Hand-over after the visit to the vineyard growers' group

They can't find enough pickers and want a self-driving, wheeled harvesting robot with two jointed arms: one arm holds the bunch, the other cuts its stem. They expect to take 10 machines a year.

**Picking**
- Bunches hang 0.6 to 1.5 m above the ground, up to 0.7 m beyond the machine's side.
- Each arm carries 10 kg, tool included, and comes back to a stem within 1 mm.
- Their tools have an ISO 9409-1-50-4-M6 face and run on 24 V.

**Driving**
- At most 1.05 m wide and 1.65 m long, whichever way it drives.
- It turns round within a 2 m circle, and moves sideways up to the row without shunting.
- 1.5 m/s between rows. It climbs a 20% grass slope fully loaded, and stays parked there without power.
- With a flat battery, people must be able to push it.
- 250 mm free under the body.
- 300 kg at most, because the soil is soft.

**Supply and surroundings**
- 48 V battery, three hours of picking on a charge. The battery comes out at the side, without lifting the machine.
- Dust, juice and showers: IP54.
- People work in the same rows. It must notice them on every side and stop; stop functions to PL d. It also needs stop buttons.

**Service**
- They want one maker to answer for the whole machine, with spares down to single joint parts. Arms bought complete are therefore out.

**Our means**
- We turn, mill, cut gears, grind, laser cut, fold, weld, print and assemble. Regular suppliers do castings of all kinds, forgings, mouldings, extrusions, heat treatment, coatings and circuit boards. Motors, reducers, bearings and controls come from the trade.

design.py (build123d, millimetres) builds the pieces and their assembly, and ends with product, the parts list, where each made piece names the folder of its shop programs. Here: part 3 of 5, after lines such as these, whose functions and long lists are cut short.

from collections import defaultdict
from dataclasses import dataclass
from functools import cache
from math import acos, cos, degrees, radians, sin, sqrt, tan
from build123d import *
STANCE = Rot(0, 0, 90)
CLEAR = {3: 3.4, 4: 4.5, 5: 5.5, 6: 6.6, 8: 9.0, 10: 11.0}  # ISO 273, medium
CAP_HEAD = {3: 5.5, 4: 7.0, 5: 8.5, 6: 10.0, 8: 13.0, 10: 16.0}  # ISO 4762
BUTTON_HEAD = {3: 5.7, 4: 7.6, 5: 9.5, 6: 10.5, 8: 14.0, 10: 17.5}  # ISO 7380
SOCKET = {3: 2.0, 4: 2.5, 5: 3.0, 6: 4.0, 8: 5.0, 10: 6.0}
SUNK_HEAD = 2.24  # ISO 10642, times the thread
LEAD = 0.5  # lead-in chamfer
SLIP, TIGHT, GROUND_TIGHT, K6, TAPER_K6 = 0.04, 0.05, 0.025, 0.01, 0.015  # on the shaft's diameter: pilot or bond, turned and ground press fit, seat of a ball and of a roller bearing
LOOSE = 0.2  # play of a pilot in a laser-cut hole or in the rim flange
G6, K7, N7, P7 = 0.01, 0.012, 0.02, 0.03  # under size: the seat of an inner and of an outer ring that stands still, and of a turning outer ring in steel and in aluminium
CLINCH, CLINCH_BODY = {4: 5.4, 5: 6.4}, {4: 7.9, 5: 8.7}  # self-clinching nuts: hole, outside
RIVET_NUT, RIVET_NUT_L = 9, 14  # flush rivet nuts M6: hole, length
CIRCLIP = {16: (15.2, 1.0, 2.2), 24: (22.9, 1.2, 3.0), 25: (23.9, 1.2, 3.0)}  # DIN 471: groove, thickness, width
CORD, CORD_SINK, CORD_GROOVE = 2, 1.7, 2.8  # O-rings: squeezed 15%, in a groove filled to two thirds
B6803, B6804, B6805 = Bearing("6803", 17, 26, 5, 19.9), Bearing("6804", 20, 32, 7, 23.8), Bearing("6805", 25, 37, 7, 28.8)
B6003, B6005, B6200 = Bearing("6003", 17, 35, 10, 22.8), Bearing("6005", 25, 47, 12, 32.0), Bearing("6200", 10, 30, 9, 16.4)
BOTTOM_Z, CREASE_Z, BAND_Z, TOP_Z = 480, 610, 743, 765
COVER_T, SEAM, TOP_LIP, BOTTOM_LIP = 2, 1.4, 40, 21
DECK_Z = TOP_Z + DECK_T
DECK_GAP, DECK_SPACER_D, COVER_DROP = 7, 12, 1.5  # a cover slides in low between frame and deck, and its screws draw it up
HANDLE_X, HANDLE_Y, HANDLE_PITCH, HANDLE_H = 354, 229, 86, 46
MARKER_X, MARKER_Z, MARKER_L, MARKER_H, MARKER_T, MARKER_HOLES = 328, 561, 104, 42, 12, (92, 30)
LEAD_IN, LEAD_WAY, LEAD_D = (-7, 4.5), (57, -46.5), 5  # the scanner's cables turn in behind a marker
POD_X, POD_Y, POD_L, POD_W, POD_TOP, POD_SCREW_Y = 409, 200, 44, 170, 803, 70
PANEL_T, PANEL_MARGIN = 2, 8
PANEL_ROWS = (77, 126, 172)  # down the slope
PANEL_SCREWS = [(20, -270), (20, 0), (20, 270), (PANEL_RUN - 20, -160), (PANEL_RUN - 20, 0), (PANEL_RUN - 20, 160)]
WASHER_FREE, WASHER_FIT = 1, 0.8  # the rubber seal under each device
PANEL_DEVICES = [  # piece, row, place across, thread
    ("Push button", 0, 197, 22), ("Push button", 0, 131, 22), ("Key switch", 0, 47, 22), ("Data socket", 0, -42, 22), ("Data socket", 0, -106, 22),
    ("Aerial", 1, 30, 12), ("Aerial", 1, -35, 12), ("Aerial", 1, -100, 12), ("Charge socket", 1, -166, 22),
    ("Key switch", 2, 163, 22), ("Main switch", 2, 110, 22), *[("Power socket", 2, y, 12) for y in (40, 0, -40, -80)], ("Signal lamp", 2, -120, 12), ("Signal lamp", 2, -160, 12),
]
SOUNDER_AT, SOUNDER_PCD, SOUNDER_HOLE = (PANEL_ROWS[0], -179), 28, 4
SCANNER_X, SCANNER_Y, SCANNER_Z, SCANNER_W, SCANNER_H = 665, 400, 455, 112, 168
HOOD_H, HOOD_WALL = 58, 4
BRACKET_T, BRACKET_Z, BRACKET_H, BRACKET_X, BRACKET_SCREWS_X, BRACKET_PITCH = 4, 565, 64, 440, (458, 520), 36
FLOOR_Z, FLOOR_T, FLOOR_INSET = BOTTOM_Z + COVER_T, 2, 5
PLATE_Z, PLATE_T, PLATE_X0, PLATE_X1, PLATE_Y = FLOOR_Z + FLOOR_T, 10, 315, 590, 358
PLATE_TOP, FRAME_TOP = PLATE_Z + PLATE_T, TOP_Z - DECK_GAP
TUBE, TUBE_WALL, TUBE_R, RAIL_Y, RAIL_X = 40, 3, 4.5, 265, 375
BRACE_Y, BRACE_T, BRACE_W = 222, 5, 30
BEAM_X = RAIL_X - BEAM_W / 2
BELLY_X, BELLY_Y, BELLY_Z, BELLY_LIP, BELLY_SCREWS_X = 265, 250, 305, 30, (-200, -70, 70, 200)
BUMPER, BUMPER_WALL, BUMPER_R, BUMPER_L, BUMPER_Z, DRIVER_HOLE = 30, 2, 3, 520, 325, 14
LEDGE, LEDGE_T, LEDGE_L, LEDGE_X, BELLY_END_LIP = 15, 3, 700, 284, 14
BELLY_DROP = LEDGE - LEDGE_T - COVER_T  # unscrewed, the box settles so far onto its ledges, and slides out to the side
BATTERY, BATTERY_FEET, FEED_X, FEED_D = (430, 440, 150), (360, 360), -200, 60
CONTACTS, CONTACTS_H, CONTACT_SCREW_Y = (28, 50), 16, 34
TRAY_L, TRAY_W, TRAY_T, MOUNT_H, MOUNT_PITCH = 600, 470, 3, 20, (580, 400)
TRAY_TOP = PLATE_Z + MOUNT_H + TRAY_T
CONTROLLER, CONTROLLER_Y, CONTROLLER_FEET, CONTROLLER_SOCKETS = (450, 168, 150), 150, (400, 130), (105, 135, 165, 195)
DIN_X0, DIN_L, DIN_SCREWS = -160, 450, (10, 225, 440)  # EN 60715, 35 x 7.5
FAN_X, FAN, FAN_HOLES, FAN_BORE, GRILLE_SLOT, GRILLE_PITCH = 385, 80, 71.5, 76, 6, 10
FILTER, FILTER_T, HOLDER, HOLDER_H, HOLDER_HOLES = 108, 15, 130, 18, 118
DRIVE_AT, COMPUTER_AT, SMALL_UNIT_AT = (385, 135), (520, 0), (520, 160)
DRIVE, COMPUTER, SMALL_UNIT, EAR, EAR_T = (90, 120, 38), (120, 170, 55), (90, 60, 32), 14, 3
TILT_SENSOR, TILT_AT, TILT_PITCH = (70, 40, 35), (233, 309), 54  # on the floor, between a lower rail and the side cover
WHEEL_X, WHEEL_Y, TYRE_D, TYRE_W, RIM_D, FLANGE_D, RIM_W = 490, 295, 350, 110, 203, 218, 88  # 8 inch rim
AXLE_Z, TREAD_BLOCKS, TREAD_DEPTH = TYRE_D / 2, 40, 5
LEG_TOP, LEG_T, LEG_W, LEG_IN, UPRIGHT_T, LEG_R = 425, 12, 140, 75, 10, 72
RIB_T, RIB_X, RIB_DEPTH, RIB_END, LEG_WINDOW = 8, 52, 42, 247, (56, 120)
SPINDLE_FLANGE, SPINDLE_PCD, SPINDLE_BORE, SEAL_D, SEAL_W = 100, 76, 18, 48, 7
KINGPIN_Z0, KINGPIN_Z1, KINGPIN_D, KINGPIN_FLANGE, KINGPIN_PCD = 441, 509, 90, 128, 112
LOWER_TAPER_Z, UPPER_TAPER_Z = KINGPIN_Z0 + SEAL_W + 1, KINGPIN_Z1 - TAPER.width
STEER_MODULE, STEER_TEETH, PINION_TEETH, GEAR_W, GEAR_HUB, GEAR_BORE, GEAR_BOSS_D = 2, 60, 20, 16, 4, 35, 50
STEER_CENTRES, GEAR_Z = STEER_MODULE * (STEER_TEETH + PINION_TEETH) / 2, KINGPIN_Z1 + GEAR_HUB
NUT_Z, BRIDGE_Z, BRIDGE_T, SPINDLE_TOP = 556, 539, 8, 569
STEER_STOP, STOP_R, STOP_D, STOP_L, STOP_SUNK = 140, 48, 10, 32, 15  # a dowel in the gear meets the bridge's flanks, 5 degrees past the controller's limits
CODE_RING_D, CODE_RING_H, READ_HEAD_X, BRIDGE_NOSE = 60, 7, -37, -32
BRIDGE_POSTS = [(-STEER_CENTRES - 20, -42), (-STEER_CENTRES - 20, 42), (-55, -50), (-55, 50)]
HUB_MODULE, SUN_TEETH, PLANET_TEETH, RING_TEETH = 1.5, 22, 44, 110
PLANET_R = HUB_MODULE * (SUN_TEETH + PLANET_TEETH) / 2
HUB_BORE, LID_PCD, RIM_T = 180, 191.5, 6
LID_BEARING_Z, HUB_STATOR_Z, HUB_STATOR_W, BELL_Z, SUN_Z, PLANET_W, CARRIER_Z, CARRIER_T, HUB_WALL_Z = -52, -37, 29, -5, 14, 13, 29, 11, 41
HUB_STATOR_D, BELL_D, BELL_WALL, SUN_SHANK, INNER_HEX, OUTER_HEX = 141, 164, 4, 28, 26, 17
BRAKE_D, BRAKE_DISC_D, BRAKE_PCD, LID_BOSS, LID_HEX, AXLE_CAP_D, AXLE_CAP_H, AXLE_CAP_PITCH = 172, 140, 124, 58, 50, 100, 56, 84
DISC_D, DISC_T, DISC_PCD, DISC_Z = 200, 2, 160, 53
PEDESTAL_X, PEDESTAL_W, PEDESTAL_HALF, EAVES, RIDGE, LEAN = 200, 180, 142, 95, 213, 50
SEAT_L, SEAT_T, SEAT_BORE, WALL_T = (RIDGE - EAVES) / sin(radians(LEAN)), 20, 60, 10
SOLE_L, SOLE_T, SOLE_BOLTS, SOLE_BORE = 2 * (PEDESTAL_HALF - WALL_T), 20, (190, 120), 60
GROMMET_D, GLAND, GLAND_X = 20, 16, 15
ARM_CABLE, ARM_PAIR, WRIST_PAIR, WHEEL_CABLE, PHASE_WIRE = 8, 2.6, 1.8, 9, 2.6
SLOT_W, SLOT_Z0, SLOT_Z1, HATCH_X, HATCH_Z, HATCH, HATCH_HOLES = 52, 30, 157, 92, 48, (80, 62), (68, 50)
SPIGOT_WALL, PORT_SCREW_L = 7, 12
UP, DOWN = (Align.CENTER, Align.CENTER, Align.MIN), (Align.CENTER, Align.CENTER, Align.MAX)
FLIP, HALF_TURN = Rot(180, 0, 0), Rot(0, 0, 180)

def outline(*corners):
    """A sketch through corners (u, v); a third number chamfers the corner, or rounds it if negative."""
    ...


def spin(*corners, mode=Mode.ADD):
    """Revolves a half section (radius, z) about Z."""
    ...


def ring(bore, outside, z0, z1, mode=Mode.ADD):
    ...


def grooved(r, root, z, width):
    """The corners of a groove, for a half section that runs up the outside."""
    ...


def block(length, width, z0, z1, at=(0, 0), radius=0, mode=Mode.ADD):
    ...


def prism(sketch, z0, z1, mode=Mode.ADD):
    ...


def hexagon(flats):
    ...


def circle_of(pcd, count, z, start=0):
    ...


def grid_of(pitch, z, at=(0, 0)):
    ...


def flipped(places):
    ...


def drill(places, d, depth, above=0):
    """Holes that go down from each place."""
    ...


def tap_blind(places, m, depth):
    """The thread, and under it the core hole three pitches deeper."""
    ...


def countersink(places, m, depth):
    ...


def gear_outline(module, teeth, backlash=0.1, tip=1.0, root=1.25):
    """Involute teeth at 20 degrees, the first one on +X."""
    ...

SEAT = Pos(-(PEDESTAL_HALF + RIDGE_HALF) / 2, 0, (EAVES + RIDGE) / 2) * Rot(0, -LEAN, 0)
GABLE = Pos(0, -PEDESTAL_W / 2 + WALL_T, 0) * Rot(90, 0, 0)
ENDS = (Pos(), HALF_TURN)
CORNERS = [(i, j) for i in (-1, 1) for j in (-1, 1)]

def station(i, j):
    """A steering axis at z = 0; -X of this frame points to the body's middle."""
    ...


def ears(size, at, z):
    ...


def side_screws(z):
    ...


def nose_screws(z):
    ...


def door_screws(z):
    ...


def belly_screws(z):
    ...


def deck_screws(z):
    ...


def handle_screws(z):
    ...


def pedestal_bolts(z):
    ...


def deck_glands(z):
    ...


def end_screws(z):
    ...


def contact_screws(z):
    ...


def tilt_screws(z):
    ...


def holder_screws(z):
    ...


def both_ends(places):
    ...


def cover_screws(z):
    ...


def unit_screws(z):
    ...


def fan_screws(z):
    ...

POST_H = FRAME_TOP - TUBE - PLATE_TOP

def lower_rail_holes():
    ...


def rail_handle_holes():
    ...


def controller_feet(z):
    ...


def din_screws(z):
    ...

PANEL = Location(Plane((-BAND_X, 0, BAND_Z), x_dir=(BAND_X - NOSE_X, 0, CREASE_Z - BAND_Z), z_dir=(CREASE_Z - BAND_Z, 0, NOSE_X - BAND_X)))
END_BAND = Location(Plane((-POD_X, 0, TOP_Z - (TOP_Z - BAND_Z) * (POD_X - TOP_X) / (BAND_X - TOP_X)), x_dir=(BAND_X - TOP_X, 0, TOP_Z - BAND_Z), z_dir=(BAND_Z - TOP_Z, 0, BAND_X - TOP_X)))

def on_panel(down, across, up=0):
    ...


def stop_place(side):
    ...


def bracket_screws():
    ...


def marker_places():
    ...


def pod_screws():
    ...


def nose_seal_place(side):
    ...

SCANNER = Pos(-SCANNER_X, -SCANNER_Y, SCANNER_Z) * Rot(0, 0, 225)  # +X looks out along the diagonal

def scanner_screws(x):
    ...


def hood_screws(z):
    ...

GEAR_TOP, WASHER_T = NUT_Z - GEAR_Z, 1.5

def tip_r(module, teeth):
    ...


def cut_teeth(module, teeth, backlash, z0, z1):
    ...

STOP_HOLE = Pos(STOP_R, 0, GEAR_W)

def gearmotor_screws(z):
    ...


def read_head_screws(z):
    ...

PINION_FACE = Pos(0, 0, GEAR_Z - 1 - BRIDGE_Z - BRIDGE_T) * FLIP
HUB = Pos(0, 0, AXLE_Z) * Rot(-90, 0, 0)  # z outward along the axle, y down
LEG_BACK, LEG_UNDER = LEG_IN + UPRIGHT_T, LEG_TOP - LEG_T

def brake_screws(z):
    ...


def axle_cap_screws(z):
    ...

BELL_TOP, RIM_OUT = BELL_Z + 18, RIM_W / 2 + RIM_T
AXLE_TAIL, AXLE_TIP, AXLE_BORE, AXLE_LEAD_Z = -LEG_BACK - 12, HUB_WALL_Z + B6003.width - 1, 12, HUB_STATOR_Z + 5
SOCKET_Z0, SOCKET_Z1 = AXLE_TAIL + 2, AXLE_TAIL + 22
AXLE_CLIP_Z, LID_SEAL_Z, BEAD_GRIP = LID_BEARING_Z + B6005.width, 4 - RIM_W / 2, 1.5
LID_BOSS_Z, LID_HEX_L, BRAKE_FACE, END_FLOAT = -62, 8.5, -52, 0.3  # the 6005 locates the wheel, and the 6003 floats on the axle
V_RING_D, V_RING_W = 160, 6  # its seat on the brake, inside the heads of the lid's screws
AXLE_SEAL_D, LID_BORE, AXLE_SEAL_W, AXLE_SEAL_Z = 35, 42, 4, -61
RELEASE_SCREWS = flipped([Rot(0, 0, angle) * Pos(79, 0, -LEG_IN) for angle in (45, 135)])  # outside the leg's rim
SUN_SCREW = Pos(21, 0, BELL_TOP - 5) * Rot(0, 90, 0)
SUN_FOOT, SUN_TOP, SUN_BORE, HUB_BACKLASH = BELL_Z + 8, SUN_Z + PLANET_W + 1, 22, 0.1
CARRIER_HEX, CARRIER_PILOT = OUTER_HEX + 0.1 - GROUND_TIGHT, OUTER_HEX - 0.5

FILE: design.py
def sun_gear_blank():
    shank, r = (SUN_SHANK + TIGHT) / 2, tip_r(HUB_MODULE, SUN_TEETH)
    with BuildPart() as part:
        spin((SUN_BORE / 2, SUN_FOOT), (shank, SUN_FOOT, LEAD), (shank, BELL_TOP), (r, BELL_TOP), (r, SUN_TOP), (SUN_BORE / 2, SUN_TOP, LEAD))
    return part.part


def make_sun_gear():
    """The bush in its bore runs on the axle, and steadies the bell."""
    with BuildPart() as part:
        add(sun_gear_blank())
        cut_teeth(HUB_MODULE, SUN_TEETH, HUB_BACKLASH, BELL_TOP, SUN_TOP)
    return part.part


def make_sun_bush():
    with BuildPart() as part:
        ring(B6804.bore + 0.06, SUN_BORE, BELL_TOP, SUN_TOP)
    return part.part


def planet_blank():
    seat, r, shoulder = (B6200.outside - N7) / 2, tip_r(HUB_MODULE, PLANET_TEETH), PLANET_W - B6200.width
    with BuildPart() as part:
        spin((seat - 2, 0), (r, 0), (r, PLANET_W), (seat, PLANET_W, LEAD), (seat, shoulder), (seat - 2, shoulder))
    return part.part


def make_planet():
    with BuildPart() as part:
        add(planet_blank())
        cut_teeth(HUB_MODULE, PLANET_TEETH, HUB_BACKLASH, 0, PLANET_W)
    return part.part


def make_planet_pin():
    seat, shank, top = (B6200.bore + K6) / 2, (12 - SLIP) / 2, CARRIER_Z + CARRIER_T
    with BuildPart() as part:
        spin((0, SUN_Z + PLANET_W - B6200.width), (seat, SUN_Z + PLANET_W - B6200.width, LEAD), (seat, SUN_Z + PLANET_W), (7.5, SUN_Z + PLANET_W), (7.5, CARRIER_Z), (shank, CARRIER_Z), (shank, top, LEAD), (0, top))
    return part.part


def planet_carrier_blank(stock=0.0):
    with BuildPart() as part:
        with BuildSketch(Plane.XY.offset(CARRIER_Z - stock)):
            Circle(26)
            with PolarLocations(PLANET_R / 2, 3):
                SlotCenterToCenter(PLANET_R, 30)
            Circle(CARRIER_PILOT / 2, mode=Mode.SUBTRACT)
        extrude(amount=CARRIER_T + 2 * stock)
        drill(circle_of(2 * PLANET_R, 3, CARRIER_Z + CARRIER_T + stock), 12, CARRIER_T + 2 * stock)
    return part.part


def make_planet_carrier():
    """Ground on both faces; its broached hexagon is pressed onto the axle's, so that the reversing torque finds no play."""
    with BuildPart() as part:
        add(planet_carrier_blank())
        prism(hexagon(CARRIER_HEX), CARRIER_Z, CARRIER_Z + CARRIER_T, Mode.SUBTRACT)
    return part.part


def make_shim():
    with BuildPart() as part:
        ring(B6003.bore + 0.1, B6003.split, CARRIER_Z + CARRIER_T, HUB_WALL_Z - END_FLOAT)
    return part.part


def ring_gear_gaps():
    return gear_outline(HUB_MODULE, RING_TEETH, -0.15, tip=1.25, root=0.9)


def ring_gear_blank():
    bore, r = HUB_MODULE * (RING_TEETH / 2 - 0.85), (HUB_BORE - 1 - 2 * SLIP) / 2
    with BuildPart() as part:
        spin((bore, SUN_Z), (r, SUN_Z), (r, SUN_Z + PLANET_W, LEAD), (bore, SUN_Z + PLANET_W))
    return part.part


def ring_pins(r):
    """The ring gear slides in on retaining compound, and is turned until its holes meet the shell's; three dowels then carry the torque."""
    return [at * Rot(0, 90, 0) for at in circle_of(2 * r, 3, SUN_Z + PLANET_W / 2, 90)]


RING_TURN, RING_R, PIN_SINK, PIN_HOLE = Rot(0, 0, 180 / RING_TEETH), (HUB_BORE - 1) / 2, 2.5, 5.2


def ring_gear_holes():
    return [RING_TURN.inverse() * at for at in ring_pins(RING_R)]


def make_ring_gear():
    with BuildPart() as part:
        add(ring_gear_blank())
        prism(ring_gear_gaps(), SUN_Z, SUN_Z + PLANET_W, Mode.SUBTRACT)
        drill(ring_gear_holes(), PIN_HOLE, PIN_SINK + 0.1, above=1)
    return part.part


def lid_screws(z):
    return flipped(circle_of(LID_PCD, 6, z))


def disc_screws(z):
    return circle_of(DISC_PCD, 6, z, 30)


def flange_screws(z):
    return circle_of(LID_PCD, 6, z)


def hub_shell_blank():
    bore, seat, bearing, half, pilot = HUB_BORE / 2, RIM_D / 2, (B6003.outside - P7) / 2, RIM_W / 2, (HUB_BORE - LOOSE) / 2
    with BuildPart() as part:
        spin((bore, -half, 1), (seat, -half, 1), (seat, half, 1), (pilot, half), (pilot, DISC_Z, LEAD), (bearing - 2, DISC_Z), (bearing - 2, HUB_WALL_Z + B6003.width),
             (bearing, HUB_WALL_Z + B6003.width), (bearing, HUB_WALL_Z + 1, LEAD), (bore - 4, HUB_WALL_Z + 1, -2), (bore - 4, SUN_Z + PLANET_W), (bore - 0.5, SUN_Z + PLANET_W), (bore - 0.5, SUN_Z - 2), (bore, SUN_Z - 4))
    return part.part

def make_hub_shell():
    """The hub motor's shell is the rim as well."""
    with BuildPart() as part:
        add(hub_shell_blank())
        drill(ring_pins(RIM_D / 2), 5, RIM_D / 2 - RING_R + 1)
        tap_blind(lid_screws(-RIM_W / 2) + flange_screws(RIM_W / 2), 5, 12)
        tap_blind(disc_screws(DISC_Z), 3, 6)
    return part.part


def make_rim_flange():
    """Comes off from outside, so that a tyre is changed with the motor shut."""
    bore, r, lip, top = HUB_BORE / 2, FLANGE_D / 2, DISC_D / 2 + 2.5, DISC_Z + DISC_T + 1
    with BuildPart() as part:
        spin((bore, RIM_W / 2, LEAD), (r, RIM_W / 2, 1), (r, top, -3), (lip, top, 1), (lip, DISC_Z), (bore, DISC_Z))
        countersink(flange_screws(DISC_Z), 5, DISC_Z - RIM_W / 2)
    return part.part


def hub_lid_blank():
    pilot, bearing, boss, half = (HUB_BORE - SLIP) / 2, (B6005.outside - P7) / 2, LID_BOSS / 2, RIM_W / 2
    with BuildPart() as part:
        spin((LID_BORE / 2, LID_BOSS_Z, LEAD), (boss, LID_BOSS_Z, LEAD), (boss, LID_BOSS_Z + LID_HEX_L), (boss + 2, LID_BOSS_Z + LID_HEX_L), (boss + 2, -RIM_OUT), (FLANGE_D / 2, -RIM_OUT, -3), (FLANGE_D / 2, -half, 1), (pilot, -half),
             *grooved(pilot, HUB_BORE / 2 - CORD_SINK, LID_SEAL_Z - CORD_GROOVE / 2, CORD_GROOVE), (pilot, -half + 8, LEAD), (pilot - 5, -half + 8), (pilot - 5, -half + 4),
             (bearing, -half + 4, LEAD), (bearing, LID_BEARING_Z), (LID_BORE / 2, LID_BEARING_Z))
    return part.part


def make_hub_lid():
    """Its hexagon drives the brake's disc, which floats along it."""
    with BuildPart() as part:
        add(hub_lid_blank())
        with BuildSketch(Plane.XY.offset(LID_BOSS_Z)):
            Circle(LID_BOSS)
            add(hexagon(LID_HEX), mode=Mode.SUBTRACT)
        extrude(amount=LID_HEX_L, mode=Mode.SUBTRACT)
        drill(lid_screws(-RIM_OUT), CLEAR[5], RIM_T)
    return part.part


def make_wheel_disc():
    with BuildPart() as part:
        ring(0, DISC_D, DISC_Z, DISC_Z + DISC_T)
        drill(disc_screws(DISC_Z + DISC_T), CLEAR[3], DISC_T)
    return part.part


def make_wheel_brake():
    """Coil, springs and armature, with the friction plate over the disc."""
    r, seat, shoulder = BRAKE_D / 2, V_RING_D / 2, BRAKE_FACE - V_RING_W
    with BuildPart() as part:
        spin((33, -LEG_IN), (r, -LEG_IN), (r, shoulder), (seat, shoulder), (seat, BRAKE_FACE), (33, BRAKE_FACE), (33, -54.8), (BRAKE_DISC_D / 2 + 1, -54.8), (BRAKE_DISC_D / 2 + 1, -60.2), (33, -60.2))
        drill(brake_screws(-LEG_IN), 6, 12)
        drill(RELEASE_SCREWS, 5, 12)
    return part.part


def make_release_screw():
    """Captive in the brake. Turned in, two of them draw its armature back, so that a robot without power can be pushed."""
    with BuildPart() as part:
        add(Pos(0, 0, 2) * make_screw("ISO4762", 5, 12))
    return part.part


def make_brake_seal():
    """Stretched over the brake's seat, against its shoulder; its lip is drawn slack, into the lid's face."""
    r, z = V_RING_D / 2, BRAKE_FACE
    with BuildPart() as part:
        spin((r - 0.5, z - V_RING_W), (r + 4, z - V_RING_W), (r + 4, z - 2), (r + 1.5, z - 1.5), (r + 4.8, -RIM_OUT - 0.6), (r + 4, -RIM_OUT + 0.3), (r - 0.5, z - 1))
    return part.part


def make_brake_disc():
    with BuildPart() as part:
        ring(0, BRAKE_DISC_D, -60, -55)
        prism(hexagon(LID_HEX + 0.2), -60, -55, Mode.SUBTRACT)
    return part.part


def make_tyre():
    """Foam-filled, with five rows of blocks; its bead is drawn slack, into the rim."""
    r, half, bead = TYRE_D / 2, TYRE_W / 2, RIM_W / 2
    with BuildPart() as part:
        with BuildSketch(Plane.XZ):
            with BuildLine():
                Polyline((FLANGE_D / 2 + 1, bead), ((RIM_D - BEAD_GRIP) / 2, bead), ((RIM_D - BEAD_GRIP) / 2, -bead), (FLANGE_D / 2 + 1, -bead))
                for side in (-1, 1):
                    ThreePointArc((FLANGE_D / 2 + 1, side * bead), (r - 38, side * half), (r - 14, side * (half - 8)))
                ThreePointArc((r - 14, 8 - half), (r, 0), (r - 14, half - 8))
            make_face()
        revolve(axis=Axis.Z)
        for z, drop in ((-28, 5), (-9.5, 0.6), (9.5, 0.6), (28, 5)):
            ring(2 * (r - drop - TREAD_DEPTH), TYRE_D + 2, z - 2, z + 2, Mode.SUBTRACT)
        rows = [(0, 17, 0.3, 0), (-19, 17, 3, 0.5), (19, 17, 3, 0.5), (-44, 30, 14, 0), (44, 30, 14, 0)]  # middle, width, drop, stagger
        for z, width, drop, stagger in rows:
            with Locations(*circle_of(2 * (r - drop - TREAD_DEPTH + 1), TREAD_BLOCKS, z, stagger * 360 / TREAD_BLOCKS)):
                Box(25, 6, width, align=(Align.MIN, Align.CENTER, Align.CENTER), mode=Mode.SUBTRACT)
    return part.part


# ---------------------------------------------------------------- bought electrics
def make_battery():
    """With a grip at each side. Its contact pads look up, and meet the floor's sprung contacts as the box is screwed home."""
    with BuildPart() as part:
        block(*BATTERY[:2], 0, BATTERY[2], radius=12)
        block(*CONTACTS, BATTERY[2], FLOOR_Z - BELLY_Z - COVER_T, (FEED_X, 0), 3)
        grip = outline((-70, 0), (-58, 0), (-58, 8), (58, 8), (58, 0), (70, 0), (70, 14, -5), (-70, 14, -5))
        for side in (-1, 1):
            y = side * (BATTERY[1] / 2 - 25)
            block(116, 50, BATTERY[2] - 22, BATTERY[2], (0, y), mode=Mode.SUBTRACT)
            extrude(Pos(0, y, BATTERY[2]) * (Plane.XZ * grip), 10, both=True)
        drill(flipped(grid_of(BATTERY_FEET, 0)), 8, 14)
    return part.part


def make_battery_contacts():
    """On its gasket; z = 0 on top of the floor."""
    with BuildPart() as part:
        block(CONTACTS[0] + 16, 2 * CONTACT_SCREW_Y + 14, 0, 8, (FEED_X, 0), 5)
        block(*CONTACTS, -FLOOR_T, CONTACTS_H, (FEED_X, 0), 3)
        drill(flipped(contact_screws(0)), 4, 7)
    return part.part


def add_sockets(spots, z):
    """Round shells, each with its keyway."""
    with BuildSketch(mode=Mode.PRIVATE) as shells:
        with Locations(*spots):
            Circle(7)
            Circle(4.5, mode=Mode.SUBTRACT)
            Rectangle(2, 5.5, align=(Align.CENTER, Align.MIN), mode=Mode.SUBTRACT)
    prism(shells.sketch, z, z + 9)


def make_tilt_sensor():
    """Screwed on from under the floor; z = 0 on top of the floor."""
    with BuildPart() as part:
        block(*TILT_SENSOR[:2], 0, TILT_SENSOR[2], TILT_AT, 3)
        add_sockets([TILT_AT], TILT_SENSOR[2])
        drill(flipped(tilt_screws(0)), 4, 7)
    return part.part


def make_arm_controller():
    with BuildPart() as part:
        block(*CONTROLLER[:2], 0, CONTROLLER[2], radius=6)
        with Locations(Pos(-40, 0, CONTROLLER[2])), GridLocations(18, 0, 14, 1):
            Box(8, CONTROLLER[1] - 50, 6, mode=Mode.SUBTRACT)
        add_sockets([(x, 0) for x in CONTROLLER_SOCKETS], CONTROLLER[2])
        drill(flipped(grid_of(CONTROLLER_FEET, 0)), 5, 10)
    return part.part


def make_unit(size, sockets, fins=0):
    """A cased unit on a foot with two ears."""
    with BuildPart() as part:
        block(size[0], size[1] + 2 * EAR, 0, EAR_T, radius=3)
        block(*size[:2], EAR_T, size[2], radius=3)
        if fins:
            with Locations(Pos(0, 0, size[2])), GridLocations((size[0] - 20) / fins, 0, fins, 1):
                Box(5, size[1] - 40, 12, mode=Mode.SUBTRACT)
        add_sockets(sockets, size[2])
        drill(ears(size, (0, 0), EAR_T), CLEAR[4], EAR_T)
    return part.part


def make_din_rail():
    with BuildPart() as part:
        half = [(13.5, 0), (13.5, 6.5), (17.5, 6.5), (17.5, 7.5), (12.5, 7.5), (12.5, 1)]
        extrude(Plane.YZ * outline(*half, *[(-y, z) for y, z in half[::-1]]), DIN_L, dir=(1, 0, 0))
        drill([Pos(x, 0, 1) for x in DIN_SCREWS], CLEAR[4], 1)
    return part.part


def make_rail_module(width, height):
    with BuildPart() as part:
        half = [(15, 6.5), (15, 4.5), (45, 4.5), (45, height * 0.6), (28, height * 0.6), (28, height)]
        extrude(Plane.YZ * outline(*half, *[(-y, z) for y, z in half[::-1]]), width, dir=(1, 0, 0))
        block(width, 35, 6.5, 7.5, (width / 2, 0), mode=Mode.SUBTRACT)
    return part.part


def make_rubber_mount():
    with BuildPart() as part:
        ring(0, 25, 0, MOUNT_H)
        drill([FLIP, Pos(0, 0, MOUNT_H)], 6, 8.5)
    return part.part


def make_spindle_grommet():
    """Slit, so that it goes round a cable that has its plugs."""
    bore, r = WHEEL_CABLE / 2, SPINDLE_BORE / 2 + 0.3
    with BuildPart() as part:
        spin((bore, -8), (r, -8, 1.5), (r, 0), (r + 3, 0), (r + 3, 2), (bore + 2, 4), (bore, 4))
    return part.part


def make_gland():
    with BuildPart() as part:
        spin((0, -8), (GLAND / 2, -8), (GLAND / 2, 0), (7.6, 0), (7.6, 5.5), (10.6, 5.5), (10.6, 19), (7.6, 25), (0, 25))
        prism(hexagon(19), 0, 3.5)
        ring(0, ARM_CABLE, -8, 25, Mode.SUBTRACT)
    return part.part


def make_blanking_plug():
    r = GROMMET_D / 2 + 0.5
    with BuildPart() as part:
        spin((0, -4), (r, -4, 1), (r, 0), (r + 3, 0), (r + 3, 1.5), (0, 1.5))
    return part.part


def make_twin_grommet():
    with BuildPart() as part:
        add(make_blanking_plug())
        drill([Location(Plane((LEAD_IN[0], y, LEAD_IN[1]), z_dir=(-LEAD_WAY[0], 0, -LEAD_WAY[1]))) for y in (-3, 3)], LEAD_D, 25, above=5)
    return part.part


def make_axle_socket():
    """Potted into the axle's bore."""
    r = (AXLE_BORE - 0.1) / 2
    with BuildPart() as part:
        spin((0, SOCKET_Z0), (r, SOCKET_Z0), (r, SOCKET_Z1, LEAD), (0, SOCKET_Z1))
    return part.part


def make_fan():
    with BuildPart() as part:
        block(FAN, FAN, 0, 25, radius=4)
        ring(32, FAN_BORE, 0, 25, Mode.SUBTRACT)
        with Locations(Pos(0, 0, 12.5)), PolarLocations(27, 7):
            Box(23, 20, 1.5, rotation=(35, 0, 0))
        drill(grid_of((FAN_HOLES, FAN_HOLES), 25), CLEAR[4], 25)
    return part.part


def make_air_filter():
    """Drawn a little larger than its holder's opening, which grips it."""
    with BuildPart() as part:
        block(FILTER + 2, FILTER + 2, -FILTER_T, 0, radius=5)
    return part.part


def make_gnss_antenna():
    with BuildPart() as part:
        block(35, 35, -9, 0, radius=3)
    return part.part


BARRELS = {"Push button": 34, "Key switch": 34, "Main switch": 34, "Data socket": 26, "Charge socket": 30, "Power socket": 20, "Signal lamp": 20, "Sounder": 14, "Aerial": 14, "Stop button": 30}  # length behind the panel; contact blocks are drawn as plain barrels


def make_push_button():
    with BuildPart() as part:
        spin((0, 0), (20, 0), (20, 3), (15, 9, -1), (11, 9), (11, 6), (0, 7))
        ring(0, 22, -BARRELS["Push button"], 0)
    return part.part


def make_key_switch():
    with BuildPart() as part:
        spin((0, 0), (15, 0), (15, 5, 1), (10, 5), (10, 14, 1), (0, 14))
        block(2.5, 9, 10, 14, mode=Mode.SUBTRACT)
        ring(0, 22, -BARRELS["Key switch"], 0)
    return part.part


def make_main_switch():
    with BuildPart() as part:
        spin((0, 0), (18, 0), (18, 8, 2), (0, 8))
        block(34, 9, 8, 24, radius=3)
        ring(0, 22, -BARRELS["Main switch"], 0)
    return part.part


def make_data_socket():
    with BuildPart() as part:
        block(40, 40, 0, 4, radius=4)
        spin((0, 4), (17, 4), (17, 15, 2), (0, 15))
        ring(0, 22, -BARRELS["Data socket"], 0)
    return part.part


def make_charge_socket():
    with BuildPart() as part:
        block(42, 38, 0, 12, radius=6)
        fillet(part.faces().sort_by(Axis.Z)[-1].edges(), 3)
        ring(0, 22, -BARRELS["Charge socket"], 0)
    return part.part


def make_power_socket():
    with BuildPart() as part:
        spin((0, 0), (12, 0), (12, 3), (9, 3), (9, 15, 1.5), (0, 15))
        ring(0, 12, -BARRELS["Power socket"], 0)
    return part.part


def make_signal_lamp():
    with BuildPart() as part:
        spin((0, 0), (8, 0), (8, 4, -3), (0, 4))
        ring(0, 12, -BARRELS["Signal lamp"], 0)
    return part.part


def make_sounder():
    """Its sealed diaphragm lies behind the panel's holes."""
    with BuildPart() as part:
        spin((0, -BARRELS["Sounder"]), (22, -BARRELS["Sounder"], 1), (22, 0), (17, 0), (17, -2), (0, -2))
    return part.part


AERIAL_KNEE, AERIAL_L = 30, 185


def make_aerial():
    """Folded at its knee, so that it lies up the slope."""
    with BuildPart() as part:
        spin((0, 0), (8, 0), (8, 8), (6.5, 8), (6.5, AERIAL_KNEE + 7, -3), (0, AERIAL_KNEE + 7))
        with Locations(Pos(0, 0, AERIAL_KNEE) * Rot(0, -93, 0)):
            Cone(5, 3.5, AERIAL_L, align=UP)
        ring(0, 12, -BARRELS["Aerial"], 0)
    return part.part


def make_stop_button():
    with BuildPart() as part:
        spin((0, 0), (15, 0), (15, 8), (10, 8), (10, 14), (19, 14), (19, 24, -8), (0, 26))
        ring(0, 22, -BARRELS["Stop button"], 0)
    return part.part


def make_panel_seal(thread):
    with BuildPart() as part:
        ring(thread, thread + 4, WASHER_FIT - WASHER_FREE, WASHER_FIT)
    return part.part


def make_panel_nut(thread):
    with BuildPart() as part:
        prism(hexagon(thread + 5), 0, 4)
        ring(0, thread, 0, 4, Mode.SUBTRACT)
    return part.part


# ---------------------------------------------------------------- standard parts
def make_screw(standard, m, length):
    with BuildPart() as part:
        if standard == "ISO4762":
            top = m
            spin((0, -length), (m / 2, -length, 0.1 * m), (m / 2, 0), (CAP_HEAD[m] / 2, 0), (CAP_HEAD[m] / 2, top, 0.08 * m), (0, top))
        elif standard == "ISO10642":
            top = 0
            spin((0, -length), (m / 2, -length, 0.1 * m), (m / 2, -0.62 * m), (SUNK_HEAD * m / 2, 0), (0, 0))
        else:
            top, r = 0.55 * m, BUTTON_HEAD[m] / 2
            spin((0, -length), (m / 2, -length, 0.1 * m), (m / 2, 0), (r, 0), (r, 0.1 * m), (0.7 * r, 0.4 * m), (0.42 * r, top), (0, top))
        prism(hexagon(SOCKET[m]), top - 0.4 * m, top, Mode.SUBTRACT)
    return part.part


def make_nylon_nut():
    """ISO 7040, M6."""
    with BuildPart() as part:
        prism(hexagon(10), 0, 5.2)
        spin((0, 5.2), (4.7, 5.2), (4, 7), (0, 7))
        ring(0, 6, 0, 7, Mode.SUBTRACT)
    return part.part


def make_set_screw(m, length):
    with BuildPart() as part:
        spin((0, -length), (m / 2, -length, 0.12 * m), (m / 2, 0), (0, 0))
        prism(hexagon(m / 2), -0.45 * m, 0, Mode.SUBTRACT)
    return part.part


def make_clinch_nut(m):
    with BuildPart() as part:
        spin((m / 2, -0.9), (CLINCH[m] / 2, -0.9), (CLINCH[m] / 2, 0), (CLINCH_BODY[m] / 2, 0), (CLINCH_BODY[m] / 2, 2), (m / 2, 2))
    return part.part


def make_rivet_nut():
    """M6, as set in a tube's wall."""
    r = RIVET_NUT / 2
    with BuildPart() as part:
        spin((3, 0), (r, 0), (r, -TUBE_WALL), (r + 1.2, -TUBE_WALL), (r + 1.2, -TUBE_WALL - 1.2), (r, -TUBE_WALL - 1.2), (r, -RIVET_NUT_L), (3, -RIVET_NUT_L))
    return part.part


def make_circlip(shaft):
    """Without its lugs"""
    groove, thickness, width = CIRCLIP[shaft]
    with BuildPart() as part:
        ring(groove, groove + 2 * width, 0, thickness)
        block(shaft, 2, 0, thickness, (shaft / 2, 0), mode=Mode.SUBTRACT)
    return part.part


def make_insert(m, length):
    with BuildPart() as part:
        ring(m, m + 1, -length, 0)
    return part.part


def make_dowel(d, length):
    with BuildPart() as part:
        spin((0, 0), (d / 2, 0, 0.8), (d / 2, length, 0.8), (0, length))
    return part.part


def ball_track(b, play):
    """The groove in which the balls hold the inner ring."""
    r, depth = b.split / 2 + play, (b.split - b.bore) / 6
    return [(r, 0.3 * b.width), (r - depth, b.width / 2), (r, 0.7 * b.width)]


def make_inner_ring(b):
    with BuildPart() as part:
        spin((b.bore / 2, 0), (b.split / 2, 0), *ball_track(b, 0), (b.split / 2, b.width), (b.bore / 2, b.width))
    return part.part


def make_outer_ring(b):
    """With the balls and seals."""
    inner, seal = b.split / 2 + 0.05, b.outside / 2 - (b.split - b.bore) / 2
    with BuildPart() as part:
        spin((inner, 0.3), (seal, 0.3), (seal, 0), (b.outside / 2, 0), (b.outside / 2, b.width), (seal, b.width), (seal, b.width - 0.3), (inner, b.width - 0.3), *ball_track(b, 0.05)[::-1])
    return part.part


# ---------------------------------------------------------------- where each copy stands, what it moves with, and when it goes in
places, bodies = defaultdict(list), defaultdict(list, base=[])
joins, joints, stops, couples, drives, tools, cables, rolling = [], [], [], [], [], [], [], []
SCREW_NAMES = {"ISO4762": "Cap screw", "ISO7380": "Button screw", "ISO10642": "Countersunk screw"}


def point(at, x=0, y=0, z=0):
    return [round(v, 3) for v in (STANCE * at * Pos(x, y, z)).position]


def way(at, x=0, y=0, z=1):
    return [round(v, 6) for v in ((STANCE * at * Pos(x, y, z)).position - (STANCE * at).position).normalized()]


def put(name, at, body="base"):
    places[name].append(STANCE * at)
    bodies[body].append(f"{name}-{len(places[name])}")
    return bodies[body][-1]


def step(copies, direction=None, travel=None, **more):
    copies = [copies] if isinstance(copies, str) else list(copies)
    return {"put": copies, **({"from": direction, "travel": travel} if direction else {}), **more}


def group(name, steps, direction=None, travel=None, **more):
    return [{"group": name, "steps": steps}, step("@" + name, direction, travel, **more)]


def screwed(standard, m, length, seats, body="base", travel=None):
    """Screws at their seats, and the steps that put them in: parallel ones go in together. Those in metal get medium threadlocker, which seals them too."""
    batches = defaultdict(list)
    for at in seats:
        batches[tuple(way(at))].append(put(f"{SCREW_NAMES[standard]} M{m}x{length}", at, body))
    return [step(copies, list(direction), travel or length + 1) for direction, copies in batches.items()]


def bearing(b, at, inner_body, outer_body):
    return put(f"Bearing {b.name} inner ring", at, inner_body), put(f"Bearing {b.name} outer ring", at, outer_body)


def join(kind, *pairs):
    joins.extend([a, b, kind] for a, b in pairs)


def clinched(m, seats, sheet):
    """Self-clinching nuts, pressed into the sheet's face at their seats."""
    nuts = [put(f"Clinch nut M{m}", at) for at in seats]
    join("press", *((nut, sheet) for nut in nuts))
    return step(nuts, way(seats[0]), 5)


def riveted(seats, tube):
    nuts = [put("Rivet nut M6", at) for at in seats]
    join("stake", *((nut, tube) for nut in nuts))
    return step(nuts, way(seats[0]), 20)


def hinge(name, on, moves, at, sign=1, limits=None):
    joints.append({"name": name, "type": "hinge", "on": on, "moves": moves, "at": point(at), "axis": way(at, z=sign), **({"range": limits} if limits else {})})


X, Y, Z, NY, NZ = (1, 0, 0), (0, 1, 0), (0, 0, 1), (0, -1, 0), (0, 0, -1)
HERE = Pos()


def lay_out_frame():
    """MAG-welded in a jig, then powder coated."""
    floor = put("Floor", Pos(0, 0, FLOOR_Z))
    plates = [put("Axle plate", end * Pos(0, 0, PLATE_Z)) for end in ENDS]
    lower = [put("Lower rail", end * Pos(0, -RAIL_Y, PLATE_Z + TUBE / 2)) for end in ENDS]
    posts = [put("Post", Pos(i * (PLATE_X0 + TUBE / 2), j * RAIL_Y, PLATE_TOP + POST_H / 2) * Rot(0, 0, 90 * j) * Rot(0, -90, 0)) for i, j in CORNERS]
    rails = [put("Top rail", end * Pos(0, -RAIL_Y, FRAME_TOP - TUBE / 2)) for end in ENDS]
    braces = [put("Brace", end * Pos(0, side * BRACE_Y, 0) * Rot(90, 0, 0)) for end in ENDS for side in (-1, 1)]
    beams = [*(put("End beam", end * Pos(BEAM_X, 0, FRAME_TOP)) for end in ENDS), *(put("Middle beam", Pos(PEDESTAL_X + side * SOLE_BOLTS[0] / 2, 0, TOP_Z - TUBE / 2) * Rot(0, 0, 90)) for side in (-1, 1))]
    ledges = [put("Belly ledge", end * Pos(LEDGE_X, 0, FLOOR_Z - LEDGE) * Rot(0, 0, 90)) for end in ENDS]
    sleeves, seal = [put("Beam sleeve", at) for at in pedestal_bolts(TOP_Z)], put("Floor seal", Pos(0, 0, FLOOR_Z))
    join("weld", *((brace, piece[k // 2]) for k, brace in enumerate(braces) for piece in (plates, beams)), *((sleeve, beams[2 + k // 2]) for k, sleeve in enumerate(sleeves)))
    join("glue", (seal, floor))
    join("weld", *((floor, piece) for piece in plates + lower + ledges), *((beam, rail) for beam in beams for rail in rails))
    for post, (i, j) in zip(posts, CORNERS):
        join("weld", (post, plates[i < 0]), (post, rails[j > 0]), (post, lower[j > 0]))
    steps = [step(floor), *(step(pieces, Z, 60) for pieces in (plates, lower, posts, braces, rails, beams, sleeves)), step(ledges, NZ, 20), clinched(5, cover_screws(PLATE_Z), floor)]
    for end, bottom, top in zip(ENDS, lower, rails):
        low, high = end * Pos(0, -RAIL_Y, PLATE_Z + TUBE / 2), end * Pos(0, -RAIL_Y, FRAME_TOP - TUBE / 2)
        steps += [riveted([at * hole for hole in holes], tube) for at, holes, tube in ((low, lower_rail_holes(), bottom), (high, rail_handle_holes(), top))]
    return steps + [step(seal, in_place="wound")]  # like every foam strip, it is self-adhesive and laid along its edge


def lay_out_hub(name, at, leg, wheel):
    """A geared hub motor: the bell turns the sun, three planets on a fixed carrier turn the ring gear in the shell."""
    out, inward, rotor = way(at), way(at, z=-1), f"{name} hub rotor"
    axle, stator, hall = put("Axle", at, leg), put("Hub stator", at, leg), put("Hall board", at, leg)
    lid, brake, disc = put("Hub lid", at, wheel), put("Wheel brake", at, leg), put("Brake disc", at, wheel)
    bell, magnets, sun, bush = (put(piece, at, rotor) for piece in ("Magnet bell", "Hub magnets", "Sun gear", "Sun bush"))
    carrier, shell, tyre = put("Planet carrier", at, leg), put("Hub shell", at, wheel), put("Tyre", at, wheel)
    ring_gear = put("Ring gear", at * RING_TURN, wheel)
    pins = [put("Dowel 5x14", at * seat, wheel) for seat in ring_pins(RING_R - PIN_SINK)]
    clip, seal = put("Circlip 25", at * Pos(0, 0, AXLE_CLIP_Z), leg), put("Hub seal", at * Pos(0, 0, LID_SEAL_Z), wheel)
    axle_seal, brake_seal, flange = put("Axle seal", at * Pos(0, 0, AXLE_SEAL_Z), wheel), put("Brake seal", at, leg), put("Rim flange", at, wheel)
    releases = [put("Brake release screw", at * seat, leg) for seat in RELEASE_SCREWS]
    grub = put("Set screw M5x6", at * SUN_SCREW * Pos(0, 0, TIGHT / 2 - 1), rotor)
    near, middle = bearing(B6005, at * Pos(0, 0, LID_BEARING_Z), leg, wheel), bearing(B6804, at * Pos(0, 0, BELL_Z), leg, rotor)
    far = bearing(B6003, at * Pos(0, 0, HUB_WALL_Z), leg, wheel)
    join("press", (near[1], lid), (middle[0], axle), (middle[1], bell), (far[1], shell), (stator, axle), (carrier, axle), (sun, bell), (bush, sun), (tyre, shell))
    join("press", (axle_seal, lid), (brake_seal, brake), *((pin, shell) for pin in pins))
    socket = put("Axle socket", at, leg)
    join("glue", (magnets, bell), (hall, stator), (socket, axle), (ring_gear, shell))
    hinge(f"{name} wheel", leg, wheel, at)
    hinge(rotor, leg, rotor, at)
    planet_steps = [step(carrier)]
    for k, angle in enumerate((0, 120, 240)):
        body, seat = f"{name} planet {k + 1}", at * Rot(0, 0, angle) * Pos(PLANET_R, 0, 0)
        pin, planet = put("Planet pin", seat, leg), put("Planet", seat * Pos(0, 0, SUN_Z) * Rot(0, 0, (angle * SUN_TEETH + 180) / PLANET_TEETH), body)
        rings = bearing(B6200, seat * Pos(0, 0, SUN_Z + PLANET_W - B6200.width), leg, body)
        join("press", (rings[0], pin), (rings[1], planet))
        join("glue", (pin, carrier))
        hinge(body, leg, body, seat * Pos(0, 0, SUN_Z))
        couples.append({"follows": body, "drive": f"{name} wheel", "ratio": RING_TEETH / PLANET_TEETH, "between": [planet, ring_gear]})
        if k == 0:
            couples.append({"follows": rotor, "drive": body, "ratio": -PLANET_TEETH / SUN_TEETH, "between": [sun, planet]})
        planet_steps += [step(pin, inward, 12), *group(body, [step(planet), step(rings, out, 12)], inward, 15)]
    drives.append({"joint": f"{name} wheel", "by": [stator, magnets], "rated": 48, "peak": 110, "speed": 600, "brake": True})  # 5:1; 1.8 m/s, 1100 N from four wheels
    rolling.append([f"{name} wheel", tyre])
    cover = put("Wheel disc", at, wheel)
    return [
        step(axle), step(socket, inward, 25),
        *group(f"{name} lid", [step(lid), step(seal, in_place="opened"), step(near, out, 15), step(axle_seal, inward, 8), step([brake, disc, *releases], inward, 15), step(brake_seal, in_place="opened")], out, 135), step(clip, in_place="opened"),
        *group(f"{name} stator", [step(stator), step(hall, inward, 5)], out, 90),
        *group(f"{name} bell", [step(bell), step(magnets, inward, 30), step(middle, inward, 40), step(sun, out, 10), step(grub, way(at * SUN_SCREW), 8), step(bush, out, 20)], out, 90),
        *group(f"{name} planets", planet_steps, out, 40), step(put("Shim", at, leg), out, 12),
        *group(f"{name} shell", [step(shell), step(far, inward, 100), step(ring_gear, inward, 80),
                                 *(step(pin, way(at * seat), 16) for pin, seat in zip(pins, ring_pins(RING_R)))], out, 120),
        *screwed("ISO4762", 5, 16, [at * seat for seat in lid_screws(-RIM_OUT)], wheel),
        step(tyre, out, 120), step(flange, out, 15), *screwed("ISO10642", 5, 20, [at * seat for seat in flange_screws(DISC_Z)], wheel),
        step(cover, out, 10), *screwed("ISO7380", 3, 6, [at * seat for seat in disc_screws(DISC_Z + DISC_T)], wheel),
    ]


def lay_out_corner(i, j):
    name = f"{'front' if i > 0 else 'rear'} {'left' if j > 0 else 'right'}"
    fixed, at = station(i, j), Pos(i * WHEEL_X, j * WHEEL_Y, 0) * Rot(0, 0, 0 if j > 0 else 180)
    leg, wheel, drive, hub = f"{name} leg", f"{name} wheel", f"{name} pinion", at * HUB
    hinge(f"{name} steering", "base", leg, at * Pos(0, 0, UPPER_TAPER_Z), limits=[-STEER_STOP, STEER_STOP])
    kingpin, spindle, seal = put("Kingpin housing", fixed), put("Spindle", fixed, leg), put("Lip seal", fixed * Pos(0, 0, KINGPIN_Z0))
    seats = (Pos(0, 0, LOWER_TAPER_Z), Pos(0, 0, KINGPIN_Z1) * FLIP)
    cones, cups = [put("Taper bearing cone", at * seat, leg) for seat in seats], [put("Taper bearing cup", fixed * seat) for seat in seats]
    top, upright = put("Leg top", at * Pos(0, 0, LEG_UNDER), leg), put("Leg upright", hub, leg)
    ribs = [put("Leg rib", at * Pos(x, -LEG_BACK, 0) * Rot(0, 0, -90) * Rot(90, 0, 0), leg) for x in (-RIB_X, RIB_X)]
    join("weld", (top, upright), *((rib, plate) for rib in ribs for plate in (top, upright)))
    join("press", (seal, kingpin), *((cup, kingpin) for cup in cups), *((cone, spindle) for cone in cones))
    grommet = put("Spindle grommet", at * Pos(0, 0, LEG_TOP - 4) * FLIP, leg)
    join("press", (grommet, spindle))
    hub_steps = lay_out_hub(name, hub, leg, wheel)
    module = [
        step(kingpin), step([cones[0], cups[0]], NZ, 35), step(seal, NZ, 10), step(spindle, NZ, 130), step(grommet, NZ, 10), step([cones[1], cups[1]], Z, 75),
        *group(f"{name} leg", [step(top), step(upright, NZ, 20), step(ribs, NZ, 20)], NZ, 10),
        *screwed("ISO4762", 8, 20, [at * seat for seat in flipped(circle_of(SPINDLE_PCD, 6, LEG_UNDER))], leg),
        *group(f"{name} hub", hub_steps, way(hub), 160),
        step(put("Axle nut", hub * Pos(0, 0, -LEG_BACK) * FLIP, leg), way(hub, z=-1), 15),
        *screwed("ISO4762", 6, 20, [hub * seat for seat in brake_screws(-LEG_BACK)], leg),
        step(put("Axle cap", hub, leg), way(hub, z=-1), 20),
        *screwed("ISO4762", 4, 12, [hub * seat for seat in axle_cap_screws(-LEG_BACK - 6)], leg),
    ]
    motor_at = fixed * Pos(-STEER_CENTRES, 0, BRIDGE_Z + BRIDGE_T)
    shaft_at = motor_at * Rot(0, 0, 180 / PINION_TEETH)
    key, gear, code = put("Spindle key", fixed, leg), put("Steering gear", fixed * Pos(0, 0, GEAR_Z), leg), put("Steering code ring", fixed * Pos(0, 0, NUT_Z - CODE_RING_H - 1), leg)
    stop = put(f"Dowel {STOP_D}x{STOP_L}", fixed * Pos(0, 0, GEAR_Z - STOP_SUNK) * STOP_HOLE, leg)
    bridge, motor, shaft = put("Steering bridge", fixed * Pos(0, 0, BRIDGE_Z)), put("Steering gearmotor", motor_at), put("Gearmotor shaft", shaft_at, drive)
    pinion = put("Steering pinion", shaft_at * Pos(0, 0, GEAR_Z - 1 - BRIDGE_Z - BRIDGE_T), drive)
    join("press", (key, spindle), (stop, gear))
    join("glue", (code, gear))
    stops.extend({"joint": f"{name} steering", "at": side * STEER_STOP, "between": [stop, bridge]} for side in (-1, 1))
    hinge(drive, "base", drive, motor_at)
    couples.append({"follows": drive, "drive": f"{name} steering", "ratio": -STEER_TEETH / PINION_TEETH, "between": [pinion, gear]})
    drives.append({"joint": f"{name} steering", "by": [motor, shaft], "rated": 60, "peak": 100, "speed": 150, "brake": True})  # 0.64 N m at 3000 rpm, through 120:1
    motor_steps = [step(bridge), step([motor, shaft], Z, 45), *screwed("ISO4762", 5, 16, [motor_at * seat for seat in flipped(gearmotor_screws(-BRIDGE_T))]), step(pinion, NZ, 20),
                   step(put("Pinion washer", shaft_at * PINION_FACE, drive), NZ, 5), *screwed("ISO7380", 5, 12, [shaft_at * PINION_FACE * Pos(0, 0, WASHER_T)], drive),
                   step(put("Steering read head", fixed * Pos(0, 0, BRIDGE_Z + BRIDGE_T)), Z, 10), *screwed("ISO4762", 3, 16, [fixed * seat for seat in read_head_screws(BRIDGE_Z + BRIDGE_T + 11)])]
    return [
        *group(f"{name} module", module, NZ, 100),
        *screwed("ISO4762", 8, 25, [fixed * seat for seat in circle_of(KINGPIN_PCD, 6, PLATE_TOP)]),
        step(key, way(fixed, *X), 10), *group(f"{name} gear", [step(gear), step(stop, Z, 20), step(code, Z, 12)], Z, 62), step(put("Spindle nut", at * Pos(0, 0, NUT_Z), leg), Z, 15),
        step([put("Bridge spacer", fixed * Pos(x, y, PLATE_TOP)) for x, y in BRIDGE_POSTS], Z, 10),
        *group(f"{name} steering drive", motor_steps, Z, 40),
        *screwed("ISO4762", 6, 60, [fixed * Pos(x, y, BRIDGE_Z + BRIDGE_T) for x, y in BRIDGE_POSTS]),
    ]


RAIL_MODULES = [("Main fuse", 27, 70), ("Contactor", 45, 95), ("Contactor", 45, 95), ("Bus terminals", 60, 55), ("Control fuses", 36, 70),
                ("Converter 24 V", 40, 115), ("Converter 12 V", 32, 105), ("Safety controller", 90, 110), ("Network switch", 48, 100)]
MODULE_X = [DIN_X0 + 16 + sum(width + 1 for _, width, _ in RAIL_MODULES[:k]) for k in range(len(RAIL_MODULES))]

def lay_out_electrics():
    tray_at = Pos(0, 0, TRAY_TOP)
    tray, rail = put("Tray", tray_at), put("Mounting rail", Pos(DIN_X0, 0, TRAY_TOP))
    modules = [put(name, Pos(x, 0, TRAY_TOP)) for (name, _, _), x in zip(RAIL_MODULES, MODULE_X)]
    join("snap", *((module, rail) for module in modules))
    tray_steps = [step(tray), clinched(4, flipped(din_screws(TRAY_TOP - TRAY_T)), tray), step(rail, Z, 10), *screwed("ISO7380", 4, 6, din_screws(TRAY_TOP + 1)), *(step(module, Z, 20) for module in modules),
                  step([put("Arm controller", Pos(0, side * CONTROLLER_Y, TRAY_TOP)) for side in (-1, 1)], Z, 20), *screwed("ISO7380", 5, 10, flipped(controller_feet(TRAY_TOP - TRAY_T))),
                  step([put("Rubber mount", at) for at in grid_of(MOUNT_PITCH, PLATE_Z)], NZ, 10), *screwed("ISO7380", 6, 10, grid_of(MOUNT_PITCH, TRAY_TOP))]
    steps = [step(put("Battery contacts", Pos(0, 0, PLATE_Z)), path=[[0, 0, TUBE + 5], point(HERE, y=-700)]), *screwed("ISO7380", 4, 8, flipped(contact_screws(FLOOR_Z))),
             *group("tray", tray_steps, path=[[0, 0, TUBE + 2], point(HERE, y=-700)]), *screwed("ISO7380", 6, 10, flipped(grid_of(MOUNT_PITCH, FLOOR_Z))),
             step(put("Tilt sensor", Pos(0, 0, PLATE_Z)), Z, 20), *screwed("ISO7380", 4, 8, flipped(tilt_screws(FLOOR_Z)))]
    for end, small_units in zip(ENDS, (("Inertial unit", "Brake resistor"), ("Router", "Radio stop receiver"))):
        units = [put("Computer", end * Pos(*COMPUTER_AT, PLATE_TOP))]
        for side, small in zip((-1, 1), small_units):
            units += [put("Servo drive", end * Pos(DRIVE_AT[0], side * DRIVE_AT[1], PLATE_TOP) * ENDS[side < 0]), put(small, end * Pos(SMALL_UNIT_AT[0], side * SMALL_UNIT_AT[1], PLATE_TOP))]
        holder, mat = (put(piece, end * Pos(FAN_X, 0, FLOOR_Z)) for piece in ("Filter holder", "Air filter"))
        join("press", (mat, holder))
        steps += [*group(f"filter {ENDS.index(end) + 1}", [step(holder), step(mat, Z, 20)], NZ, 10), *screwed("ISO7380", 4, 30, [end * at for at in flipped(holder_screws(FLOOR_Z - HOLDER_H))]),
                  step([*units, put("Fan", end * Pos(FAN_X, 0, PLATE_TOP))], Z, 20), *screwed("ISO7380", 4, 10, [end * at for at in unit_screws(PLATE_TOP + EAR_T)]),
                  *screwed("ISO4762", 4, 30, [end * at for at in fan_screws(PLATE_TOP + 25)], travel=90)]
    box, bumpers = put("Belly box", HERE), [put("Belly rail", end * Pos(0, BELLY_Y + BUMPER / 2, BUMPER_Z)) for end in ENDS]
    join("weld", *((bumper, box) for bumper in bumpers))
    belly = [step(box), step(bumpers, NZ, 40), step(put("Battery", Pos(0, 0, BELLY_Z + COVER_T)), Z, 190), *screwed("ISO7380", 8, 12, flipped(grid_of(BATTERY_FEET, BELLY_Z)))]
    return steps + group("belly", belly, path=[[0, 0, 0.2 - BELLY_DROP], point(HERE, y=-700)]) + screwed("ISO7380", 6, 20, flipped(belly_screws(FLOOR_Z - COVER_T)))


def panel_device(name, thread, at, sheet):
    return [step(put(f"Panel seal M{thread}", at), way(at), 5), step(put(name, at * Pos(0, 0, WASHER_FIT)), way(at), 40), step(put(f"Panel nut M{thread}", at * Pos(0, 0, -sheet) * FLIP), way(at, z=-1), 40)]


def lay_out_covers():
    plate, covers = put("Panel", PANEL), [put("Panel end cover", HERE), put("Far end cover", HALF_TURN)]
    join("glue", (plate, covers[0]))  # bedded on sealant; its devices are reached with the end cover off
    panel, sealed = [step(plate)], []
    for end, cover in zip(ENDS, covers):
        cords = [put("Left seam seal", end), put("Right seam seal", end), *(put("Nose seal", end * nose_seal_place(side)) for side in (-1, 1))]
        join("glue", *((cord, cover) for cord in cords))
        sealed.append([step(cover), clinched(5, [end * at for at in flipped(end_screws(TOP_Z - COVER_T))], cover), *(step(cord, in_place="wound") for cord in cords)])
    sounder = put("Sounder", on_panel(*SOUNDER_AT))
    join("glue", (sounder, plate))
    panel.append(step(sounder, way(PANEL, z=-1), 10))
    for name, row, across, thread in PANEL_DEVICES:
        panel += panel_device(name, thread, on_panel(PANEL_ROWS[row], across, PANEL_T), PANEL_T)
    rear = [*sealed[0], clinched(4, [on_panel(*at, -COVER_T) * FLIP for at in PANEL_SCREWS], covers[0]),
            *(s for side in (-1, 1) for s in panel_device("Stop button", 22, stop_place(side), COVER_T)),
            *group("panel", panel, way(PANEL), 40), *screwed("ISO7380", 4, 6, [on_panel(*at, PANEL_T) for at in PANEL_SCREWS])]
    front = [*sealed[1], *(s for side in (-1, 1) for s in panel_device("Stop button", 22, HALF_TURN * stop_place(side), COVER_T))]
    for side in (-1, 1):
        at = HALF_TURN * Pos(-POD_X, side * POD_Y, END_BAND.position.Z)
        pod, antenna = put("Antenna pod", at), put("GNSS antenna", at * Pos(0, 0, POD_TOP - END_BAND.position.Z - 3))
        inserts = [put("Insert M4x6", HALF_TURN * END_BAND * Pos(0, side * POD_Y + k * POD_SCREW_Y, 0) * FLIP) for k in (-1, 1)]
        join("glue", (antenna, pod), (pod, covers[1]))  # the pod is bedded on sealant
        join("press", *((insert, pod) for insert in inserts))  # melted in
        front += group(f"pod {side + 2}", [step(pod), step(inserts, way(HALF_TURN * END_BAND, z=-1), 8), step(antenna, NZ, 70)], Z, 10)
    front += screwed("ISO7380", 4, 8, [HALF_TURN * at * Pos(0, 0, -COVER_T) * FLIP for at in pod_screws()])
    low = [0, 0, -COVER_DROP]
    steps = [*group("rear cover", rear, path=[low, point(HERE, x=-330)]), *group("front cover", front, path=[low, point(HERE, x=330)]),
             *screwed("ISO10642", 5, 10, both_ends(end_screws(DECK_Z))), *screwed("ISO7380", 5, 8, flipped(both_ends(nose_screws(BOTTOM_Z))))]
    for k, end in enumerate(ENDS):
        at = end * SCANNER
        scanner = [step(put("Scanner bracket", end)), step(put("Scanner", at), way(at, *X), 20), *screwed("ISO4762", 5, 12, [at * seat for seat in scanner_screws(-SCANNER_W / 2 - BRACKET_T)]),
                   step(put("Scanner hood", at), Z, 70), *screwed("ISO10642", 4, 10, [at * seat for seat in hood_screws(SCANNER_H + HOOD_WALL)])]
        cover, plugs = put("Side cover", end), [put(name, end * seat) for name, seat in zip(("Twin grommet", "Blanking plug"), marker_places())]
        join("press", *((plug, cover) for plug in plugs))
        door = put("Side door", end)
        join("weld", (door, cover))
        side = [step(cover), step(door, NZ, 210), clinched(5, [end * at for at in flipped(deck_screws(TOP_Z - COVER_T))], cover),
                clinched(4, [end * seat * hole * FLIP for seat in marker_places() for hole in grid_of(MARKER_HOLES, -COVER_T)], cover),
                step(plugs, way(end, *NY), 6), step([put("Side marker", end * seat) for seat in marker_places()], way(end, *NY), 20),
                *screwed("ISO7380", 4, 16, [end * seat * hole for seat in marker_places() for hole in grid_of(MARKER_HOLES, MARKER_T)]),
                *group(f"scanner {k + 1}", scanner, way(end, *NY), 20), *screwed("ISO7380", 6, 16, [end * seat * Pos(0, 0, BRACKET_T) for seat in bracket_screws()]),
                step([put("Lock nut M6", end * seat * Pos(0, 0, -COVER_T) * FLIP) for seat in bracket_screws()], way(end, *Y), 15)]
        steps += [*group(f"side cover {k + 1}", side, path=[low, point(end, y=-150)]), *screwed("ISO10642", 5, 10, [end * seat for seat in deck_screws(DECK_Z)]),
                  *screwed("ISO7380", 5, 8, flipped([end * seat for seat in side_screws(BOTTOM_Z) + door_screws(BOTTOM_Z)]))]
    seal = put("Deck seal", Pos(0, 0, TOP_Z))
    join("glue", (seal, "Deck-1"))
    return steps + [step(seal, in_place="wound")]


PEDESTAL = Pos(PEDESTAL_X, 0, DECK_Z)


def lay_out_pedestal():
    """TIG-welded in a jig; the seats are faced, and seats and sole tapped and reamed, after welding."""
    sole, ridge = put("Pedestal sole", PEDESTAL), put("Pedestal ridge", PEDESTAL * Pos(0, 0, RIDGE))
    gables = [put("Pedestal gable", PEDESTAL * end * GABLE) for end in ENDS]
    walls = [put("Pedestal wall", PEDESTAL * end * Pos(-PEDESTAL_HALF, 0, 0)) for end in ENDS]
    seats = [put("Arm seat", PEDESTAL * end * SEAT) for end in ENDS]
    join("weld", *((sole, plate) for plate in gables + walls), *((gable, plate) for gable in gables for plate in (*walls, *seats, ridge)), *zip(walls, seats), *((ridge, seat) for seat in seats))
    steps = [step(sole), step(walls, Z, 20), step(gables, Z, 220), *(step(seat, way(end * SEAT), 30) for seat, end in zip(seats, ENDS)), step(ridge, Z, 20)]
    for end in ENDS:
        hatches = [PEDESTAL * end * GABLE * Pos(x, HATCH_Z, WALL_T) for x in (-HATCH_X, HATCH_X)]
        steps += [step([put("Pedestal hatch", at) for at in hatches], way(hatches[0]), 10), *screwed("ISO7380", 4, 10, [at * hole for at in hatches for hole in grid_of(HATCH_HOLES, COVER_T)])]
    deck, glands = put("Deck", Pos(0, 0, TOP_Z)), [put("Cable gland", at) for at in deck_glands(DECK_Z)]
    spacers, handles = [put("Deck spacer", at) for at in both_ends(handle_screws(FRAME_TOP))], [put("Handle", Pos(i * HANDLE_X, j * HANDLE_Y, DECK_Z)) for i, j in CORNERS]
    plugs = [put("Blanking plug", at) for at in pedestal_bolts(PLATE_Z)]
    join("press", *((plug, "Floor-1") for plug in plugs))
    join("glue", (sole, deck))  # only a bed of sealant round the bolts, which carry the load
    return [step(spacers, Z, 10), step(deck, Z, 50), step(handles, Z, 10), *screwed("ISO4762", 6, 35, both_ends(handle_screws(DECK_Z + 10))), step(glands, Z, 10),
            *group("pedestal", steps, Z, 30), *screwed("ISO4762", 10, 65, flipped(pedestal_bolts(TOP_Z - TUBE)), travel=320), step(plugs, Z, 6)]


def close_port(port, mouth, body):
    """The radial screws of a mouth, and the band over them; the spigot goes in with flange sealant."""
    band = put(f"{port.name} band", mouth, body)
    return [*screwed("ISO10642", port.screw, PORT_SCREW_L, [mouth * at for at in port.screws], body, 45), step(band, in_place="opened")]
